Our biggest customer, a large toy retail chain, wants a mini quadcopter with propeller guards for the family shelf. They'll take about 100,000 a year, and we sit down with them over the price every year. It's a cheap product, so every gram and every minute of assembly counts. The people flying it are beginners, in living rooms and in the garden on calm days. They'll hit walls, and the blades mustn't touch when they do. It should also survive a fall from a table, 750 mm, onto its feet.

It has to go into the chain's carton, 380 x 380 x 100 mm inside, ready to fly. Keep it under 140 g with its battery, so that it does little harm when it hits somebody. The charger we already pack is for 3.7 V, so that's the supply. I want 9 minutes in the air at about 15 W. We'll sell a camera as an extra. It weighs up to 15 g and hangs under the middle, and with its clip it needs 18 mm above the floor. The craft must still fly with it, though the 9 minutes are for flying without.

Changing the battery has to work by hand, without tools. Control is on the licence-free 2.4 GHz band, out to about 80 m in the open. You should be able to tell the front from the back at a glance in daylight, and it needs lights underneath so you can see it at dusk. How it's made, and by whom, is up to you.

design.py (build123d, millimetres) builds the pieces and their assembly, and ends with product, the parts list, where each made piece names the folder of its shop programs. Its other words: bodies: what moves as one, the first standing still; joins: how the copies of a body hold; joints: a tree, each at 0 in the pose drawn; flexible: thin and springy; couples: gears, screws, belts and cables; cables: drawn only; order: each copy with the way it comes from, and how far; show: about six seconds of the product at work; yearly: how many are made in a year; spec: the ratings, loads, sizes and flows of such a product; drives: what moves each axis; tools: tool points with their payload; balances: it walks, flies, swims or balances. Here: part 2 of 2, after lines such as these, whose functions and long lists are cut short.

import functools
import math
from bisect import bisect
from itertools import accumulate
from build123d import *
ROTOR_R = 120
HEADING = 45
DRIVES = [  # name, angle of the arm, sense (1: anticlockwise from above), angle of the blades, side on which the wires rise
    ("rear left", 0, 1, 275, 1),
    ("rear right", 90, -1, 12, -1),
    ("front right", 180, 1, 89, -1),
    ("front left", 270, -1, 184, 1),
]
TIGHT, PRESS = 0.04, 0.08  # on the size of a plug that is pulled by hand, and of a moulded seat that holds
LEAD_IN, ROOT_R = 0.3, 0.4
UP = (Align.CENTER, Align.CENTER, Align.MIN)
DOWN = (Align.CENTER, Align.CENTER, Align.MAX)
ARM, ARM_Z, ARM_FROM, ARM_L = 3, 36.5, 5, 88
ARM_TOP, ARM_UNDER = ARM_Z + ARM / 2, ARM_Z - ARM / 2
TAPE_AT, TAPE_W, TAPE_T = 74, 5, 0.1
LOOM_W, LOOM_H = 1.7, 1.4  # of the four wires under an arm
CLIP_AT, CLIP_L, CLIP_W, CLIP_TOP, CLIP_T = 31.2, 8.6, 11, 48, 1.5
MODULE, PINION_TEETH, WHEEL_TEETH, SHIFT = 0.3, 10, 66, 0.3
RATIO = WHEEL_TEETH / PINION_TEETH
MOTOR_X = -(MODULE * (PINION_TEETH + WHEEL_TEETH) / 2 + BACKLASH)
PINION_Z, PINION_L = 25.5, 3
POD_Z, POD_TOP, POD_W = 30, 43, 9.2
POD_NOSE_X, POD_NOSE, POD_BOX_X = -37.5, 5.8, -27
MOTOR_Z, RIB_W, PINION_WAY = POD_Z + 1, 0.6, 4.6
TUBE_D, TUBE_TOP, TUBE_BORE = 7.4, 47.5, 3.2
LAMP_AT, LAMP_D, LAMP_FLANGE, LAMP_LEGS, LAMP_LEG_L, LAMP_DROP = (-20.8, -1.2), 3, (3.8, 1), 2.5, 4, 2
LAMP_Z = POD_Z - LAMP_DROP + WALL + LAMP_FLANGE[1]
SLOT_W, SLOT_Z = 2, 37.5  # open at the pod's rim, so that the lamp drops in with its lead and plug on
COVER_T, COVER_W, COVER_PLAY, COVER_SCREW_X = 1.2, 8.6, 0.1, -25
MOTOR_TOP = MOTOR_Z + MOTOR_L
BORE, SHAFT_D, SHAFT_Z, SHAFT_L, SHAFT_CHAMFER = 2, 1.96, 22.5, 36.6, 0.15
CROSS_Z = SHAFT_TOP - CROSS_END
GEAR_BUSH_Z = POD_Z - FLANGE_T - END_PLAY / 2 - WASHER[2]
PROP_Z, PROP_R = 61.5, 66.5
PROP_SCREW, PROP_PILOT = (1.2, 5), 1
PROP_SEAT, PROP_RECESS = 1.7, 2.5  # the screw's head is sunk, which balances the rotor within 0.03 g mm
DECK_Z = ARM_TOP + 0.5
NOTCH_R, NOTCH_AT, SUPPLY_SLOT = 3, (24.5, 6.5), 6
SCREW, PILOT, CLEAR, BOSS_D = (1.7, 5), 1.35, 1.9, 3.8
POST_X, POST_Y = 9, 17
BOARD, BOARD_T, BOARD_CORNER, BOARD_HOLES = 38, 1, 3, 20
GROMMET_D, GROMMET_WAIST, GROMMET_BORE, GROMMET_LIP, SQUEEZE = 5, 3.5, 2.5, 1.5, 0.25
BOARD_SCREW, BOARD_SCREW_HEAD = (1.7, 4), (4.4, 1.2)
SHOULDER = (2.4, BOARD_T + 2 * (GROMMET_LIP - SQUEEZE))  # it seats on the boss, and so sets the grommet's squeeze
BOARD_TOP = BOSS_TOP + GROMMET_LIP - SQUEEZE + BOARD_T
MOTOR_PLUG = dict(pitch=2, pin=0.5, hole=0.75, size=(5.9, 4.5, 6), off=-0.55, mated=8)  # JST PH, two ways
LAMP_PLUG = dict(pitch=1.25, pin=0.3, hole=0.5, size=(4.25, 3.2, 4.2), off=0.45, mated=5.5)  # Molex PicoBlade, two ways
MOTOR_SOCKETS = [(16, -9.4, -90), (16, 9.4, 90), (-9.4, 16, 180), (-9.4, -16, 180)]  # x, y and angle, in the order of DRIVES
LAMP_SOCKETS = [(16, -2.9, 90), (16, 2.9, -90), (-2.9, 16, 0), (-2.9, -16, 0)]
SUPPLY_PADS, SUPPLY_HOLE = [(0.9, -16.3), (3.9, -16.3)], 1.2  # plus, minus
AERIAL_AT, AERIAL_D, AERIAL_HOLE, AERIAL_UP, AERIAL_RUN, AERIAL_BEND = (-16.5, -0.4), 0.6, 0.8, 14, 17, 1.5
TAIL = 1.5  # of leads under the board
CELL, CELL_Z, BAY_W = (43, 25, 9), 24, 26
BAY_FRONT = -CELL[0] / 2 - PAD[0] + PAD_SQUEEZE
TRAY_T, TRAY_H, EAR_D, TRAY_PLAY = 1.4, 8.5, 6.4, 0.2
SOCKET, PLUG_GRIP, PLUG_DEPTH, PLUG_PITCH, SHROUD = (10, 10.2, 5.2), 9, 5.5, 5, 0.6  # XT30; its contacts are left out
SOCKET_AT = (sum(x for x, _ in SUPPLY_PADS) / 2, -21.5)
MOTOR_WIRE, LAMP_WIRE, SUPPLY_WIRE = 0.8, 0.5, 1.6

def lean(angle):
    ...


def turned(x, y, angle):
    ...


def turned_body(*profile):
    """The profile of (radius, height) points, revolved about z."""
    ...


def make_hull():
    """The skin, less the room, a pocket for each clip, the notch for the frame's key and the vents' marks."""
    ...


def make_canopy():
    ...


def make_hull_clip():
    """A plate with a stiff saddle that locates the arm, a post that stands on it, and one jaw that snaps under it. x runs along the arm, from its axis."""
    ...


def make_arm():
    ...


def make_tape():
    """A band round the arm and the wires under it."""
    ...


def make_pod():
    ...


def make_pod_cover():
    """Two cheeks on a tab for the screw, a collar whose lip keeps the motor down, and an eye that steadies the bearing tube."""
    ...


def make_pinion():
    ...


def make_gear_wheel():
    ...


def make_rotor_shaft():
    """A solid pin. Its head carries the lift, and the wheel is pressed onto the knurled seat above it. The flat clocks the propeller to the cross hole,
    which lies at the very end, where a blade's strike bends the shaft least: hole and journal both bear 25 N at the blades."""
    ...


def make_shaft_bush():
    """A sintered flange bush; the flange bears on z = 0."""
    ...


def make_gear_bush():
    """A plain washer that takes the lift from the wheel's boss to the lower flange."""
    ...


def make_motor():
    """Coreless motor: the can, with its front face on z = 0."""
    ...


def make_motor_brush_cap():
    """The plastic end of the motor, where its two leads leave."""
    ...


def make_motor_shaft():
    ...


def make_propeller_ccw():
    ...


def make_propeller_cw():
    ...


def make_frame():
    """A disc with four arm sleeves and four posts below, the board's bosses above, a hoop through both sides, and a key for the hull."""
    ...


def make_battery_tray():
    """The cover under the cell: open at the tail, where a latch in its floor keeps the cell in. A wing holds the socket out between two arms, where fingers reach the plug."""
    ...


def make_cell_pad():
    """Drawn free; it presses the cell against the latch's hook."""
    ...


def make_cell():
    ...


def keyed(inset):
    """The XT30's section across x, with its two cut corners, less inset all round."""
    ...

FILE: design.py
def make_battery_socket():
    """The mouth lies at x = 0 and faces +x."""
    outside, mouth = keyed(0), keyed(SHROUD + TIGHT / 2)
    with BuildPart() as socket:
        extrude(outside, amount=SOCKET[0], dir=(-1, 0, 0))
        extrude(mouth, amount=PLUG_DEPTH, dir=(-1, 0, 0), mode=Mode.SUBTRACT)
    return socket.part


def make_battery_plug():
    grip, nose = keyed(0), keyed(SHROUD)
    with BuildPart() as plug:
        extrude(grip, amount=PLUG_GRIP, dir=(1, 0, 0))
        extrude(nose, amount=PLUG_DEPTH - 0.2, dir=(-1, 0, 0))
        chamfer(plug.faces().sort_by(Axis.X)[0].edges(), LEAD_IN)
    return plug.part


# ---------------------------------------------------------------- Electrics and screws
def pin_places(kind, x, y, angle):
    return [(x + dx, y + dy) for dx, dy in (turned(side * kind["pitch"] / 2, 0, angle) for side in (-1, 1))]


def make_board():
    with BuildPart() as board:
        with BuildSketch() as outline:
            Rectangle(BOARD, BOARD)
            chamfer(outline.vertices(), BOARD_CORNER)
        extrude(amount=BOARD_T)
        with GridLocations(BOARD_HOLES, BOARD_HOLES, 2, 2):
            Hole(GROMMET_WAIST / 2)
        for kind, sockets in ((MOTOR_PLUG, MOTOR_SOCKETS), (LAMP_PLUG, LAMP_SOCKETS)):
            with Locations(*[p for s in sockets for p in pin_places(kind, *s)]):
                Hole(kind["hole"] / 2)
        with Locations(*SUPPLY_PADS):
            Hole(SUPPLY_HOLE / 2)
        with Locations(AERIAL_AT):
            Hole(AERIAL_HOLE / 2)
    return board.part


def make_grommet():
    """Drawn free; z = 0 is the board's top. It keeps the motors' shaking from the sensor."""
    with BuildPart() as grommet:
        with Locations((0, 0, -BOARD_T / 2)):
            Cylinder(GROMMET_D / 2, BOARD_T + 2 * GROMMET_LIP)
            fillet(grommet.edges().filter_by(GeomType.CIRCLE), 0.5)
            Cylinder(GROMMET_D / 2, BOARD_T, mode=Mode.SUBTRACT)
            Cylinder(GROMMET_WAIST / 2, BOARD_T)
            Hole(GROMMET_BORE / 2)
    return grommet.part


def make_aerial():
    """A quarter wave of wire; z = 0 is the board's top."""
    with BuildPart() as aerial:
        with BuildLine():
            FilletPolyline((0, 0, -BOARD_T - TAIL), (0, 0, AERIAL_UP), (0, AERIAL_RUN, AERIAL_UP), radius=AERIAL_BEND)
        with BuildSketch(Plane.XY.offset(-BOARD_T - TAIL)):
            Circle(AERIAL_D / 2)
        sweep()
    return aerial.part


def board_socket(kind):
    """A shrouded two-pin header with a keyway; z = 0 is the board's top."""
    (w, d, h), pin = kind["size"], kind["pin"]
    with BuildPart() as socket:
        with Locations((0, kind["off"], 0)):
            Box(w, d, h, align=UP)
        with BuildSketch(Plane.XY.offset(1)):
            with Locations((0, kind["off"])):
                Rectangle(w - 1, d - 1)
                Rectangle(1, d / 2, align=(Align.CENTER, Align.MIN))
        extrude(amount=h, mode=Mode.SUBTRACT)
        with BuildSketch(Plane.XY.offset(-BOARD_T - TAIL)):
            with Locations(*pin_places(kind, 0, 0, 0)):
                Rectangle(pin, pin)
        extrude(amount=BOARD_T + TAIL + h - 1)
    return socket.part


def board_plug(kind):
    (w, d, h), pin = kind["size"], kind["pin"]
    with BuildPart() as plug:
        with BuildSketch(Plane.XY.offset(1)):
            with Locations((0, kind["off"])):
                Rectangle(w - 1 + TIGHT, d - 1 + TIGHT)
                Rectangle(0.9, d / 2, align=(Align.CENTER, Align.MIN))
        extrude(amount=h - 0.9)
        with Locations((0, kind["off"], h + 0.1)):
            Box(w, d, kind["mated"] - h - 0.1, align=UP)
        with BuildSketch(Plane.XY.offset(1)):
            with Locations(*pin_places(kind, 0, 0, 0)):
                Rectangle(pin, pin)
        extrude(amount=h - 1.5, mode=Mode.SUBTRACT)
    return plug.part


def make_lamp():
    """A 3 mm LED: the flange on z = 0, the legs below."""
    with BuildPart() as lamp:
        with Locations((0, 0, LAMP_FLANGE[1])):
            Cylinder(LAMP_D / 2, 4.2, align=UP)
        fillet(lamp.edges().sort_by(Axis.Z)[-1], LAMP_D / 2 - 0.1)
        Cylinder(LAMP_FLANGE[0] / 2, LAMP_FLANGE[1], align=UP)
        with GridLocations(LAMP_LEGS, 0, 2, 1):
            Box(0.5, 0.5, LAMP_LEG_L, align=DOWN)
    return lamp.part


def tapping_screw(d, length, head_size=None, shoulder=None):
    """Pan head with a cross recess; a shoulder lies between head and thread."""
    head, high = head_size or (1.9 * d, 0.83 * d)
    length += shoulder[1] if shoulder else 0
    with BuildPart() as screw:
        Cylinder(head / 2, high, align=UP)
        fillet(screw.edges().sort_by(Axis.Z)[-1], 0.35 * d)
        if shoulder:
            Cylinder(shoulder[0] / 2, shoulder[1], align=DOWN)
        with BuildSketch(Plane.XY.offset(high)):
            with PolarLocations(0, 2, 0, 180):
                Rectangle(d, d / 4)
        extrude(amount=-0.6 * high, mode=Mode.SUBTRACT)
        add(turned_body((0, 0), (0, -length), (0.1 * d, -length), (d / 2, 0.8 * d - length), (d / 2, 0)))
    return screw.part


# ---------------------------------------------------------------- Places
CRAFT = Rot(0, 0, HEADING)
ARMS = [Rot(0, 0, d[1]) for d in DRIVES]
PODS = [a * Pos(ROTOR_R, 0, 0) for a in ARMS]
ROTORS = [p * Rot(0, 0, d[3] - d[1]) for p, d in zip(PODS, DRIVES)]
MOTORS = [p * Pos(MOTOR_X, 0, MOTOR_Z) for p in PODS]
PINIONS = [p * Pos(MOTOR_X, 0, PINION_Z) * Rot(0, 0, 180 / PINION_TEETH - (d[3] - d[1] - 180) * RATIO) for p, d in zip(PODS, DRIVES)]
ON_BOARD = CRAFT * Pos(0, 0, BOARD_TOP)
MOTOR_PLUGS = [ON_BOARD * Pos(x, y) * Rot(0, 0, a) for x, y, a in MOTOR_SOCKETS]
LAMP_PLUGS = [ON_BOARD * Pos(x, y) * Rot(0, 0, a) for x, y, a in LAMP_SOCKETS]
BATTERY_SOCKET = CRAFT * Pos(SOCKET_AT[0], SOCKET_AT[1] - SOCKET[0], CELL_Z + SOCKET[2] / 2) * Rot(0, 0, -90)
CORNERS = [(1, -1), (1, 1), (-1, 1), (-1, -1)]
MOUNTS = [ON_BOARD * Pos(x * BOARD_HOLES / 2, y * BOARD_HOLES / 2) for x, y in CORNERS]


def at(place, x=0, y=0, z=0):
    return (place * Pos(x, y, z)).position


def listed(v):
    return [round(c, 3) for c in v]


def cable(d, colour, corners, radius):
    """A wire along the corners, bent round each of them."""
    through = [(corners[0], (corners[1] - corners[0]).normalized())]
    for a, b, c in zip(corners, corners[1:], corners[2:]):
        u, v = (b - a).normalized(), (c - b).normalized()
        back = radius * lean(u.get_angle(v) / 2)
        through += [(p, way) for p, way in ((b - u * back, u), (b + v * back, v)) if (p - through[-1][0]).length > 0.3]
    through.append((corners[-1], (corners[-1] - corners[-2]).normalized()))
    return {"d": d, "finish": colour + " plastic", "through": [["frame", listed(p), listed(way)] for p, way in through]}


def arm_wires(k):
    """The motor's pair leaves by the gap in the collar, the lamp's by the slot in the pod. Both run down the pod's side, under its nose and the arm,
    up through the frame's notch and into their plugs."""
    pod, arm, side, wires = PODS[k], ARMS[k], DRIVES[k][4], []
    nose, flank = ARM_Z - POD_NOSE / 2, -POD_W / 2
    for pole, colour in zip((1, -1), ("red", "blue") if DRIVES[k][2] < 0 else ("white", "black")):
        lane, drop = pole * side * 0.42, LOOM_H - MOTOR_WIRE / 2
        z, x, arch = ARM_UNDER - drop, MOTOR_X - 1.1 * lane, MOTOR_TOP + 2.45
        rise = (NOTCH_AT[0] + 1 + pole * 0.45, side * NOTCH_AT[1])
        end = at(MOTOR_PLUGS[k], -pole * MOTOR_PLUG["pitch"] / 2, 0, MOTOR_PLUG["mated"])
        high = end.Z + 3 + pole * 0.45
        wires.append(cable(MOTOR_WIRE, colour, [
            at(pod, x, 0, MOTOR_TOP), at(pod, x, 0, arch), at(pod, x, flank - 0.5, arch), at(pod, x, flank - 0.5, POD_TOP),
            at(pod, x - 3.2, flank - 0.9 + lane, POD_Z - drop), at(pod, POD_BOX_X - 2, flank - 0.9 + lane, POD_Z - drop),
            at(pod, POD_NOSE_X + 0.5, lane, nose - drop - 0.4), at(arm, TAPE_AT + TAPE_W / 2 + 0.6, lane, z),
            at(arm, rise[0], lane, z), at(arm, *rise, z), at(arm, *rise, high), Vector(end.X, end.Y, high), end], 3 * MOTOR_WIRE))
    for pole, colour in zip((1, -1), ("yellow", "brown")):
        lane, drop = pole * side * 0.27, LAMP_WIRE / 2 + 0.05
        z, (x, y), arch = ARM_UNDER - drop, LAMP_AT, SLOT_Z + 1.5
        rise = (NOTCH_AT[0] - 0.6 + pole * 0.3, side * (NOTCH_AT[1] - 1.2))
        end = at(LAMP_PLUGS[k], -pole * LAMP_PLUG["pitch"] / 2, 0, LAMP_PLUG["mated"])
        high = BOARD_TOP + MOTOR_PLUG["mated"] + 4.8 + pole * 0.3
        wires.append(cable(LAMP_WIRE, colour, [
            at(pod, x - math.copysign(LAMP_LEGS / 2, lane), y, LAMP_Z + LAMP_LEG_L), at(pod, x - 1.5 * lane, y, arch), at(pod, x - 1.5 * lane, flank - 0.8 + lane, arch),
            at(pod, x - 1.5 * lane, flank - 0.8 + lane, POD_Z - drop), at(pod, POD_BOX_X - 2, flank - 0.8 + lane, POD_Z - drop),
            at(pod, POD_NOSE_X + 0.5, lane, nose - drop - 0.4), at(arm, TAPE_AT + TAPE_W / 2 + 0.6, lane, z),
            at(arm, rise[0], lane, z), at(arm, *rise, z), at(arm, *rise, high), Vector(end.X, end.Y, high), end], 3 * LAMP_WIRE))
    return wires


def supply_wires():
    """From the cell's tail round to its plug, and from the socket up through the frame's slot into the board."""
    wires, z, radius = [], CELL_Z + SOCKET[2] / 2, 3 * SUPPLY_WIRE
    plug = SOCKET_AT[1] - SOCKET[0] - PLUG_GRIP
    for pole, colour, pad in zip((1, -1), ("red", "black"), SUPPLY_PADS):
        x, y, lane = SOCKET_AT[0] - pole * PLUG_PITCH / 2, -CELL[1] / 2 + 3.5, pole * 0.9
        turn, far, middle = CELL[0] / 2 + 6 + lane, plug - 6 - lane, CELL_Z + CELL[2] / 2
        wires.append(cable(SUPPLY_WIRE, colour, [at(CRAFT, CELL[0] / 2, y + lane, middle), at(CRAFT, turn, y + lane, middle), at(CRAFT, turn, far, z),
                                                 at(CRAFT, x, far, z), at(CRAFT, x, plug, z)], radius))
        wires.append(cable(SUPPLY_WIRE, colour, [at(CRAFT, x, SOCKET_AT[1], z), at(CRAFT, x, pad[1], z), at(CRAFT, *pad, DECK_Z - 2), at(ON_BOARD, *pad, -BOARD_T)], radius))
    return wires


if __name__ == "__main__":
    arm, tape, clip, pod, cover, lamp = make_arm(), make_tape(), make_hull_clip(), make_pod(), make_pod_cover(), make_lamp()
    motor, brush_cap, motor_shaft, pinion, wheel = make_motor(), make_motor_brush_cap(), make_motor_shaft(), make_pinion(), make_gear_wheel()
    shaft, bush, gear_bush = make_rotor_shaft(), make_shaft_bush(), make_gear_bush()
    motor_socket, motor_plug, lamp_socket, lamp_plug = board_socket(MOTOR_PLUG), board_plug(MOTOR_PLUG), board_socket(LAMP_PLUG), board_plug(LAMP_PLUG)
    screw, prop_screw, board_screw, grommet = tapping_screw(*SCREW), tapping_screw(*PROP_SCREW), tapping_screw(*BOARD_SCREW, BOARD_SCREW_HEAD, SHOULDER), make_grommet()
    assembly = Compound(children=[
        Location() * make_frame(),  # Frame-1
        CRAFT * make_hull(),  # Hull-1
        CRAFT * make_canopy(),  # Canopy-1
        *[a * Pos(CLIP_AT, 0, ARM_Z) * clip for a in ARMS],  # Hull clip
        *[a * Pos(ARM_FROM, 0, ARM_Z) * arm for a in ARMS],  # Arm
        *[a * Pos(TAPE_AT, 0, ARM_Z) * tape for a in ARMS],  # Tape band
        *[p * pod for p in PODS],  # Pod
        *[p * cover for p in PODS],  # Pod cover
        *[p * Pos(COVER_SCREW_X, 0, POD_TOP + COVER_T) * screw for p in PODS],  # Cover screw
        *[p * Pos(*LAMP_AT, LAMP_Z) * Rot(180, 0, 0) * lamp for p in PODS],  # Lamp
        *[p * end * bush for p in PODS for end in (Pos(0, 0, POD_Z), Pos(0, 0, TUBE_TOP) * Rot(180, 0, 0))],  # Shaft bush
        *[m * motor for m in MOTORS],  # Motor
        *[m * brush_cap for m in MOTORS],  # Motor brush cap
        *[m * motor_shaft for m in MOTORS],  # Motor shaft
        *[p * pinion for p in PINIONS],  # Pinion
        *[r * wheel for r in ROTORS],  # Gear wheel
        *[r * Pos(0, 0, GEAR_BUSH_Z) * gear_bush for r in ROTORS],  # Gear bush
        *[r * Pos(0, 0, SHAFT_Z) * shaft for r in ROTORS],  # Rotor shaft
        ROTORS[0] * Pos(0, 0, PROP_Z) * make_propeller_ccw(),  # Black propeller CCW-1
        ROTORS[1] * Pos(0, 0, PROP_Z) * make_propeller_cw(),  # Black propeller CW-1
        ROTORS[2] * Pos(0, 0, PROP_Z) * make_propeller_ccw(),  # Red propeller CCW-1
        ROTORS[3] * Pos(0, 0, PROP_Z) * make_propeller_cw(),  # Red propeller CW-1
        *[r * Pos(0, PROP_SEAT, CROSS_Z) * Rot(-90, 0, 0) * prop_screw for r in ROTORS],  # Propeller screw
        ON_BOARD * Pos(0, 0, -BOARD_T) * make_board(),  # Board-1
        ON_BOARD * Pos(*AERIAL_AT) * make_aerial(),  # Aerial-1
        *[p * motor_socket for p in MOTOR_PLUGS],  # Motor socket
        *[p * motor_plug for p in MOTOR_PLUGS],  # Motor plug
        *[p * lamp_socket for p in LAMP_PLUGS],  # Lamp socket
        *[p * lamp_plug for p in LAMP_PLUGS],  # Lamp plug
        *[m * grommet for m in MOUNTS],  # Board grommet
        *[m * Pos(0, 0, GROMMET_LIP - SQUEEZE) * board_screw for m in MOUNTS],  # Board screw
        CRAFT * make_battery_tray(),  # Battery tray-1
        *[CRAFT * Pos(x * POST_X, y * POST_Y, CELL_Z - TRAY_T) * Rot(180, 0, 0) * screw for x, y in CORNERS],  # Tray screw
        CRAFT * Pos(BAY_FRONT, 0, CELL_Z + CELL[2] / 2) * make_cell_pad(),  # Cell pad-1
        CRAFT * Pos(0, 0, CELL_Z) * make_cell(),  # Cell-1
        BATTERY_SOCKET * make_battery_socket(),  # Battery socket-1
        BATTERY_SOCKET * make_battery_plug(),  # Battery plug-1
    ])

PROPELLERS = ["Black propeller CCW-1", "Black propeller CW-1", "Red propeller CCW-1", "Red propeller CW-1"]
EACH = list(enumerate(DRIVES, 1))
ABOVE, BELOW, AFT, PORT = [0, 0, 1], [0, 0, -1], listed(at(CRAFT, 1)), listed(at(CRAFT, 0, -1))
MOTOR_NAME = "coreless brushed motor 7 x 20, 3.7 V, 14500 rpm/V, 0.71 ohm, 1.5 A, 2 A peak, knurled shaft"


def four(name):
    return [f"{name}-{n}" for n, _ in EACH]


def put(copies, way, travel):
    return {"put": [copies] if isinstance(copies, str) else copies, "from": way, "travel": travel}


def drive_steps(n):
    """One arm with its pod, motor, gears and propeller is built aside, then glued into the frame, in a jig that holds the shaft upright."""
    outward = listed(at(ARMS[n - 1], 1))
    return [
        {"group": f"motor {n}", "steps": [{"put": [f"Motor-{n}", f"Motor brush cap-{n}", f"Motor shaft-{n}"]}, put(f"Pinion-{n}", BELOW, 6)]},
        {"group": f"shaft {n}", "steps": [{"put": [f"Rotor shaft-{n}"]}, put(f"Gear wheel-{n}", ABOVE, 38), put(f"Gear bush-{n}", ABOVE, 32)]},
        {"group": f"arm {n}", "steps": [
            {"put": [f"Pod-{n}"]}, put(f"Shaft bush-{2 * n - 1}", BELOW, 35), put(f"Shaft bush-{2 * n}", ABOVE, 6), put(f"Lamp-{n}", ABOVE, 20),
            put(f"@motor {n}", ABOVE, 24), put(f"Pod cover-{n}", ABOVE, 12), put(f"Cover screw-{n}", ABOVE, 16),
            put(f"@shaft {n}", BELOW, 60), put(PROPELLERS[n - 1], ABOVE, 14),
            put(f"Propeller screw-{n}", listed(at(ROTORS[n - 1], 0, 1) - at(ROTORS[n - 1])), 16), put(f"Arm-{n}", [-c for c in outward], 14),
            {"put": [f"Tape band-{n}"], "in_place": "wound"}]},
        put(f"@arm {n}", outward, 25),
    ]


product = {
    "name": "Foam-ring toy quadcopter",
    "yearly": 100000,
    "pieces": {
        "Frame": {"folder": "frame", "material": "ABS", "finish": "black plastic"},
        "Hull": {"folder": "hull", "material": "foam", "finish": "black foam"},  # EPO beads of 40 g/l, 19 g, not the stock foam of 150 g/l
        "Canopy": {"folder": "canopy", "material": "PVC", "finish": "#e0281e plastic"},
        "Hull clip": {"folder": "hull_clip", "material": "ABS", "finish": "black plastic"},
        "Arm": {"bought": "pultruded carbon rod 3 x 3, 88 long", "material": "carbon fibre", "finish": "dark grey plastic", "grams": 1.2},
        "Tape band": {"bought": "clear adhesive tape 5 wide", "material": "PET", "finish": "clear", "grams": 0.01, "flexible": True},
        "Pod": {"folder": "pod", "material": "ABS", "finish": "black plastic"},
        "Pod cover": {"folder": "pod_cover", "material": "ABS", "finish": "black plastic"},
        "Cover screw": {"bought": "TAPPING 1.7x5"},
        "Lamp": {"bought": "LED 3", "finish": "clear"},
        "Shaft bush": {"bought": "oil-filled sintered bronze flange bush 2 x 4 x 3.5, flange 5 x 0.5", "material": "sintered bronze", "finish": "bronze", "grams": 0.24},
        "Motor": {"bought": MOTOR_NAME, "material": "steel", "finish": "nickel", "grams": 3.1},  # two of each sense, told by their leads' colours
        "Motor brush cap": {"bought": MOTOR_NAME, "material": "PA6", "finish": "black plastic", "grams": 0.1},
        "Motor shaft": {"bought": MOTOR_NAME, "material": "steel", "finish": "steel", "grams": 0.14},
        "Pinion": {"folder": "pinion", "material": "PA6", "finish": "white plastic"},
        "Gear wheel": {"folder": "gear_wheel", "material": "acetal (POM)", "finish": "white plastic"},  # it keeps its size in damp air; its teeth get a film of silicone grease
        "Gear bush": {"bought": "ISO7089 M2"},
        "Rotor shaft": {"folder": "rotor_shaft", "material": "stainless steel 304", "finish": "steel"},
        "Black propeller CCW": {"folder": "propeller_ccw", "material": "PP", "finish": "black plastic"},
        "Black propeller CW": {"folder": "propeller_cw", "material": "PP", "finish": "black plastic"},
        "Red propeller CCW": {"folder": "propeller_ccw", "material": "PP", "finish": "#f02832 plastic"},
        "Red propeller CW": {"folder": "propeller_cw", "material": "PP", "finish": "#f02832 plastic"},
        "Propeller screw": {"bought": "TAPPING 1.2x5"},
        "Board": {"folder": "board", "material": "FR4", "finish": "green plastic"},  # solder mask
        "Aerial": {"folder": "aerial", "material": "copper", "finish": "copper"},
        "Motor socket": {"bought": "JST PH header B2B-PH-K, 2 A", "material": "PA6", "finish": "white plastic", "grams": 0.12},
        "Motor plug": {"bought": "JST PH plug PHR-2, 2 A", "material": "PA6", "finish": "white plastic", "grams": 0.12},
        "Lamp socket": {"bought": "PicoBlade header 53047-0210, 1 A", "material": "PA6", "finish": "white plastic", "grams": 0.05},
        "Lamp plug": {"bought": "PicoBlade plug 51021-0200, 1 A", "material": "PA6", "finish": "white plastic", "grams": 0.05},
        "Board grommet": {"bought": "silicone damping grommet 5 x 4 for a 3.5 mm hole", "material": "silicone", "finish": "black rubber", "grams": 0.06},
        "Board screw": {"bought": "shoulder tapping screw for grommets 1.7 x 4, shoulder 2.4 x 3.5", "material": "steel", "finish": "zinc steel", "grams": 0.3,
                        "threads": [{"male": True, "d": BOARD_SCREW[0], "pitch": -0.75, "from": [0, 0, -SHOULDER[1]], "to": [0, 0, -SHOULDER[1] - BOARD_SCREW[1]]}]},
        "Battery tray": {"folder": "battery_tray", "material": "ABS", "finish": "black plastic"},
        "Tray screw": {"bought": "TAPPING 1.7x5"},
        "Cell pad": {"bought": "self-adhesive foam pad 16 x 6 x 2", "material": "foam", "finish": "black foam", "grams": 0.03},
        "Cell": {"bought": "lithium-polymer cell 3.7 V 780 mAh 25 C, with protection circuit", "finish": "aluminium", "grams": 21},
        "Battery socket": {"bought": "XT30 two-pin battery socket, 15 A", "material": "PA6", "finish": "red plastic", "grams": 0.8},
        "Battery plug": {"bought": "XT30 two-pin battery plug with grip sleeve, 15 A", "material": "PA6", "finish": "red plastic", "grams": 0.9},
    },
    "bodies": {
        "frame": ["Frame-1"],
        **{f"{d[0]} rotor": [f"Rotor shaft-{n}", f"Gear wheel-{n}", f"Gear bush-{n}", PROPELLERS[n - 1], f"Propeller screw-{n}"] for n, d in EACH},
        **{f"{d[0]} armature": [f"Motor shaft-{n}", f"Pinion-{n}"] for n, d in EACH},
    },
    "joins": [
        ["Canopy-1", "Hull-1", "glue"], ["Aerial-1", "Board-1", "solder"], ["Cell-1", "Battery tray-1", "snap"], ["Cell pad-1", "Battery tray-1", "glue"],
        ["Battery socket-1", "Battery tray-1", "glue"],
        ["Battery plug-1", "Battery socket-1", "press"],  # held by its sprung contacts, and pulled by hand
        *[join for n, _ in EACH for join in (
            [f"Hull clip-{n}", "Hull-1", "glue"], [f"Hull clip-{n}", f"Arm-{n}", "snap"],
            [f"Arm-{n}", "Frame-1", "glue"], [f"Arm-{n}", f"Pod-{n}", "glue"], [f"Lamp-{n}", f"Pod-{n}", "glue"], [f"Tape band-{n}", f"Arm-{n}", "glue"],
            [f"Shaft bush-{2 * n - 1}", f"Pod-{n}", "press"], [f"Shaft bush-{2 * n}", f"Pod-{n}", "press"],
            [f"Motor-{n}", f"Pod-{n}", "press"],  # four straight ribs keep it from turning; the ledge and the cover's lip hold it endwise
            [f"Pinion-{n}", f"Motor shaft-{n}", "press"], [f"Rotor shaft-{n}", f"Gear wheel-{n}", "press"],
            [f"Board grommet-{n}", "Board-1", "snap"],  # its soft lip is pushed through the hole
            [f"Motor socket-{n}", "Board-1", "solder"], [f"Lamp socket-{n}", "Board-1", "solder"],
            [f"Motor plug-{n}", f"Motor socket-{n}", "press"], [f"Lamp plug-{n}", f"Lamp socket-{n}", "press"])],  # friction locks, pulled by hand
    ],
    "joints": [
        *[{"name": d[0], "type": "hinge", "on": "frame", "moves": f"{d[0]} rotor", "at": listed(at(PODS[n - 1], z=ARM_Z)), "axis": ABOVE} for n, d in EACH],
        *[{"name": f"{d[0]} motor", "type": "hinge", "on": "frame", "moves": f"{d[0]} armature", "at": listed(at(MOTORS[n - 1])), "axis": ABOVE} for n, d in EACH],
    ],
    "couples": [{"follows": f"{d[0]} motor", "drive": d[0], "ratio": -RATIO, "between": [f"Pinion-{n}", f"Gear wheel-{n}"]} for n, d in EACH],
    # Each motor (0.66 mN m/A, 0.12 A idle) gives 0.9 mN m at 1.5 A through a flight, and 1.24 at its limit of 2 A; the greased stage passes 90% of it.
    # A rotor lifts 27.5 g at 3600 rpm on 4.1 mN m. The craft of 122 g hovers at 3800 rpm on 4.5 mN m, and on 5.1 with the camera.
    # Behind 0.055 ohm of cell, protection and plug, and 0.1 ohm of wire, switch and shunt for each motor, full throttle lifts
    # 194 g at 4780 rpm on a full cell, 162 g at 3.7 V and 149 g at 3.5 V.
    "drives": [{"joint": d[0], "by": [f"Motor-{n}", f"Motor shaft-{n}"], "rated": 0.0053, "peak": 0.0073, "speed": 28500} for n, d in EACH],
    "tools": [{"on": "Battery tray-1", "at": [0, 0, CELL_Z - TRAY_T], "payload_kg": 0.015}],  # the optional camera and its clip are left out
    "balances": True,
    # Rails: VBAT, 3.7 V (4.2 V full) from the cell through its protection and the 15 A battery plug (the only switch), on 20 AWG leads to J9:
    #        4.1 A in hover, 6.7 A at full throttle, 8.1 A at most on a full cell.
    #        +3V0, 3 V and 40 mA from the regulator U4, for the controller U1, the six-axis sensor U2 and the 2.4 GHz radio U3 with its aerial.
    # Motors 1 to 4: 2 A at most from VBAT, low-side MOSFETs Q1 to Q4 with flyback diodes, 2 A sockets J1 to J4, a 28 AWG pair under each arm.
    #        The controller reads each one's current on a shunt, R18 to R21, and holds it to 2 A. A motor that stays at that limit for 0.3 s under three quarters duty
    #        is blocked: all four stop until the throttle is closed, before it has warmed by 1 K.
    # Lamps 1 to 4: 15 mA from VBAT through a resistor each, switched by Q5, sockets J5 to J8, a 32 AWG pair under each arm.
    # There are no brakes or encoders. Gate resistors hold the motors off in a reset; the controller stops them, and flashes the lamps, when the signal is lost or the cell is flat.
    "cables": [*supply_wires(), *[wire for k in range(len(DRIVES)) for wire in arm_wires(k)]],
    "order": [  # motors, lamps and battery socket come with their leads made up, which drop into open slots and are plugged in after the board
        {"put": ["Frame-1"]},
        *[step for n, _ in EACH for step in drive_steps(n)],
        {"group": "receiver", "steps": [{"put": ["Board-1"]}, put(four("Motor socket") + four("Lamp socket") + ["Aerial-1"], ABOVE, 12), put(four("Board grommet"), ABOVE, 8)]},
        put("@receiver", ABOVE, 25), put(four("Board screw"), ABOVE, 20), put(four("Motor plug") + four("Lamp plug"), ABOVE, 14),
        {"group": "tray", "steps": [{"put": ["Battery tray-1"]}, put("Cell pad-1", AFT, 8)]},
        put("@tray", BELOW, 14), put(four("Tray screw"), BELOW, 8), put("Battery socket-1", PORT, 12),
        {"group": "hull", "steps": [{"put": ["Hull-1"]}, put(four("Hull clip"), BELOW, 20), put("Canopy-1", ABOVE, 25)]},
        put("@hull", ABOVE, 32), put("Cell-1", AFT, 50), put("Battery plug-1", PORT, 12),
    ],
    "show": [
        {"light": True, "seconds": 0.5},
        *[{"move": {d[0]: d[2] * turns * 360 for d, turns in zip(DRIVES, so_far)}, "seconds": 1.5, "steady": True}
          for so_far in ((1, 1, 1, 1), (4, 4, 4, 4), (8, 8, 6, 6), (12, 10, 10, 8))],
    ],
    "spec": {"size": [400, 400, None], "grams": 110, "volts": 3.7, "watts": 15, "run_hours": 0.15},
}
